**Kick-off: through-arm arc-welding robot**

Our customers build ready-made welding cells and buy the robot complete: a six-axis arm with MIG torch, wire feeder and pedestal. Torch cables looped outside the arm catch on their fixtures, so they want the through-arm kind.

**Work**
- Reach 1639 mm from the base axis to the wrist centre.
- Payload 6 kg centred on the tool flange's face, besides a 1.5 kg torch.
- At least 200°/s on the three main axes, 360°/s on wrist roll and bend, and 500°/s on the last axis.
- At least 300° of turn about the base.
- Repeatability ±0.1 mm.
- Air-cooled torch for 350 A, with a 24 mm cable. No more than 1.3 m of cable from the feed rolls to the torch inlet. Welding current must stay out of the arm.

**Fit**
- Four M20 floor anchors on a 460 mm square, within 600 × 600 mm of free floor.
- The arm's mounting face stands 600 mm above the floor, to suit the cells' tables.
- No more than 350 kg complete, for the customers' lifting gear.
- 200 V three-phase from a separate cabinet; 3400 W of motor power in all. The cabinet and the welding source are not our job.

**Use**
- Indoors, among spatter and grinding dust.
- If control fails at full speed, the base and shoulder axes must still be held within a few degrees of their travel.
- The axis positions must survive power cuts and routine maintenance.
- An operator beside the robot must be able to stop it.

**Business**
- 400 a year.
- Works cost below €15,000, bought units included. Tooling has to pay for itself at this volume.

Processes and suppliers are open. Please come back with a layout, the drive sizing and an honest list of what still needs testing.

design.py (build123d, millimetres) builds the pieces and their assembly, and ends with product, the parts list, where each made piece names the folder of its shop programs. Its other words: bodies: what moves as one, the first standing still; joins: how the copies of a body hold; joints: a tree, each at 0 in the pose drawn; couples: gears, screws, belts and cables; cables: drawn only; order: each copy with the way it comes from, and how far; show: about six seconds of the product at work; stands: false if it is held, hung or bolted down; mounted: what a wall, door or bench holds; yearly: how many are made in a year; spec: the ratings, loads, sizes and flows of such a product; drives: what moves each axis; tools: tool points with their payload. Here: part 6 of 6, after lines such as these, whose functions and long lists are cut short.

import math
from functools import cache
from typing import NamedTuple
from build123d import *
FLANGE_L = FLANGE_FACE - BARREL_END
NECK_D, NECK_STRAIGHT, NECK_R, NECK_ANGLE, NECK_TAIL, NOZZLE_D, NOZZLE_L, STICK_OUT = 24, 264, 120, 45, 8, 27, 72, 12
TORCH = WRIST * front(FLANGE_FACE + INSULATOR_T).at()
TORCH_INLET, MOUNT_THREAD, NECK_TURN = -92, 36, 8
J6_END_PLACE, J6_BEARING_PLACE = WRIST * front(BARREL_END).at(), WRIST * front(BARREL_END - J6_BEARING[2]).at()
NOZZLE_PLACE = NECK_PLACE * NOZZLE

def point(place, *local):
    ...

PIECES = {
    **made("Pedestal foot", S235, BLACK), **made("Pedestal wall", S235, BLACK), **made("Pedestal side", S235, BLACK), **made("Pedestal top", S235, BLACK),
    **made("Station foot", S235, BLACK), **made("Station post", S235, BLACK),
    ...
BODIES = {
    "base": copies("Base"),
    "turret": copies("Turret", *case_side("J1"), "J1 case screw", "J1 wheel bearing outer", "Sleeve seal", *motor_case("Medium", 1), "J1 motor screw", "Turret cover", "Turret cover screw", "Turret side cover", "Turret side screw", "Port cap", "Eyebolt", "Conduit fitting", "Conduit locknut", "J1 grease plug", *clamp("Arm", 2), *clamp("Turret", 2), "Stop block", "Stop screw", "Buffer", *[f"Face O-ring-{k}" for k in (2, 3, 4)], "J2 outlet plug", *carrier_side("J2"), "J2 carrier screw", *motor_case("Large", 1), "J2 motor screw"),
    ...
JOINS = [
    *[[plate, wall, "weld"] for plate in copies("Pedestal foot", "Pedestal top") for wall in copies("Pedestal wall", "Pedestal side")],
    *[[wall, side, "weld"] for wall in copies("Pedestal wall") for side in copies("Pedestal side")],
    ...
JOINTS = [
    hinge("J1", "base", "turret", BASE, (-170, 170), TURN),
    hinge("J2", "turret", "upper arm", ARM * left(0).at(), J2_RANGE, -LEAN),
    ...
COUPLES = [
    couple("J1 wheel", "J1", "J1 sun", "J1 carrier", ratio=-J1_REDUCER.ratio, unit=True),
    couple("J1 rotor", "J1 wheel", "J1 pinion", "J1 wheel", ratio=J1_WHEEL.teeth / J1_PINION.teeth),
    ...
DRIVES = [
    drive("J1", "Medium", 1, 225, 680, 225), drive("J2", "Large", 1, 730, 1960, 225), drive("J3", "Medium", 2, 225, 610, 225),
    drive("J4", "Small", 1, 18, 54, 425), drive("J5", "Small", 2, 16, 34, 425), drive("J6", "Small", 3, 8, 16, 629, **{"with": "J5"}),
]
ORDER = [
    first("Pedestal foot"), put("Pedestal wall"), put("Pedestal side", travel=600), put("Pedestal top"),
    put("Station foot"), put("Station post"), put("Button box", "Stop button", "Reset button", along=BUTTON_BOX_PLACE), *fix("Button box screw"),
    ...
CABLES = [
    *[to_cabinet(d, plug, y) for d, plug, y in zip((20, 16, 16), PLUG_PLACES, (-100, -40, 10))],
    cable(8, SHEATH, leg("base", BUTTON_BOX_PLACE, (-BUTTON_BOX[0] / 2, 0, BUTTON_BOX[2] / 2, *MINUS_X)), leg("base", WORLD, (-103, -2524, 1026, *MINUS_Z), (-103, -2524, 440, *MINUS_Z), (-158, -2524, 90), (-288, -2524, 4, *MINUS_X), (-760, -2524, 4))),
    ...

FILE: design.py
product = {
    "name": "Six-axis arc-welding robot with wire feeder and pedestal",
    "yearly": 400,
    "pieces": PIECES,
    "bodies": BODIES,
    "joins": JOINS,
    "joints": JOINTS,
    "couples": COUPLES,
    "drives": DRIVES,
    "tools": [{"on": "Tool flange-1", "at": point(J6_END_PLACE, 0, 0, FLANGE_L), "payload_kg": 6}],
    # Supply, from the cabinet through the three plugs on the base:
    #   plug 1, power:    six servo amplifiers, 200 V three-phase; J1 and J3 4 A (12 A peak), J2 9 A (27 A), J4, J5 and J6 1.1 A (3.3 A each);
    #                     24 V 4 A from the brake relays to the six brakes, and to the servo lamp. A power lead reaches each stator's plug.
    #                     J2 takes the three 40 A contacts, J1 and J3 six of 16 A, and J4 to J6, the brakes and the lamp 23 of 10 A.
    #                     Each amplifier trips on overload of its motor. The earth contact has a screw of its own in the base and in the box, and an earth core in each
    #                     power lead reaches the motor's frame, which is screwed to a bare face of its link.
    #   plug 2, encoders: 5 V 1.5 A and a serial pair from each amplifier; the battery board adds 3.6 V, 0.6 mA. A signal lead, on 7 contacts, reaches each encoder's plug.
    #   plug 3, welding:  40 V 5 A for the feeder's motor, 24 V 0.4 A for its gas valve, and its tachometer, by the socket on the elbow.
    #                     Shielding gas comes by a pneumatic contact of this plug and a tube in the harness to the union on the elbow,
    #                     by hose to the feeder's valve, and by the torch cable to the nozzle.
    #   stop button:      two 24 V channels, 20 mA, on a cable of their own to the cabinet's safety relay, which drops the amplifiers' contactor and the brakes.
    #   welding current:  350 A from the welding source, by the outside cable to the feeder's lug and on by the torch cable; the thin lead senses the arc.
    "cables": CABLES,
    "order": ORDER,
    "show": [
        {"move": {"J1": -60, "J2": 55, "J3": 40, "J5": 25}, "seconds": 1.2},
        {"move": {"J1": -172, "J2": 85, "J3": 30, "J4": 40, "J5": 30, "J6": 90}, "seconds": 1.3},
        {"move": {"J1": -140, "J2": 80, "J3": 22, "J4": -40, "J5": 25, "J6": -90}, "seconds": 2, "steady": True},
        {"move": {"J1": 0, "J2": 0, "J3": 0, "J4": 0, "J5": 0, "J6": 0}, "seconds": 1.5},
    ],
    # 180 kg of robot and 9.5 kg of the station's post; 105 kg of pedestal, 10 kg of feeder and 1.5 kg of torch are estimates.
    "spec": {
        "grams": 306000, "volts": 200, "watts": 3400,
        "flows": [{"of": "shielding gas", "bar": 0.2, "in": point(TORCH, 0, 0, TORCH_INLET + 3), "out": point(NOZZLE_PLACE, 6, 0, NOZZLE_L - 4), "bore": 2}],
    },
    "stands": False,
    "mounted": ["Pedestal foot-1", "Station foot-1"],
}
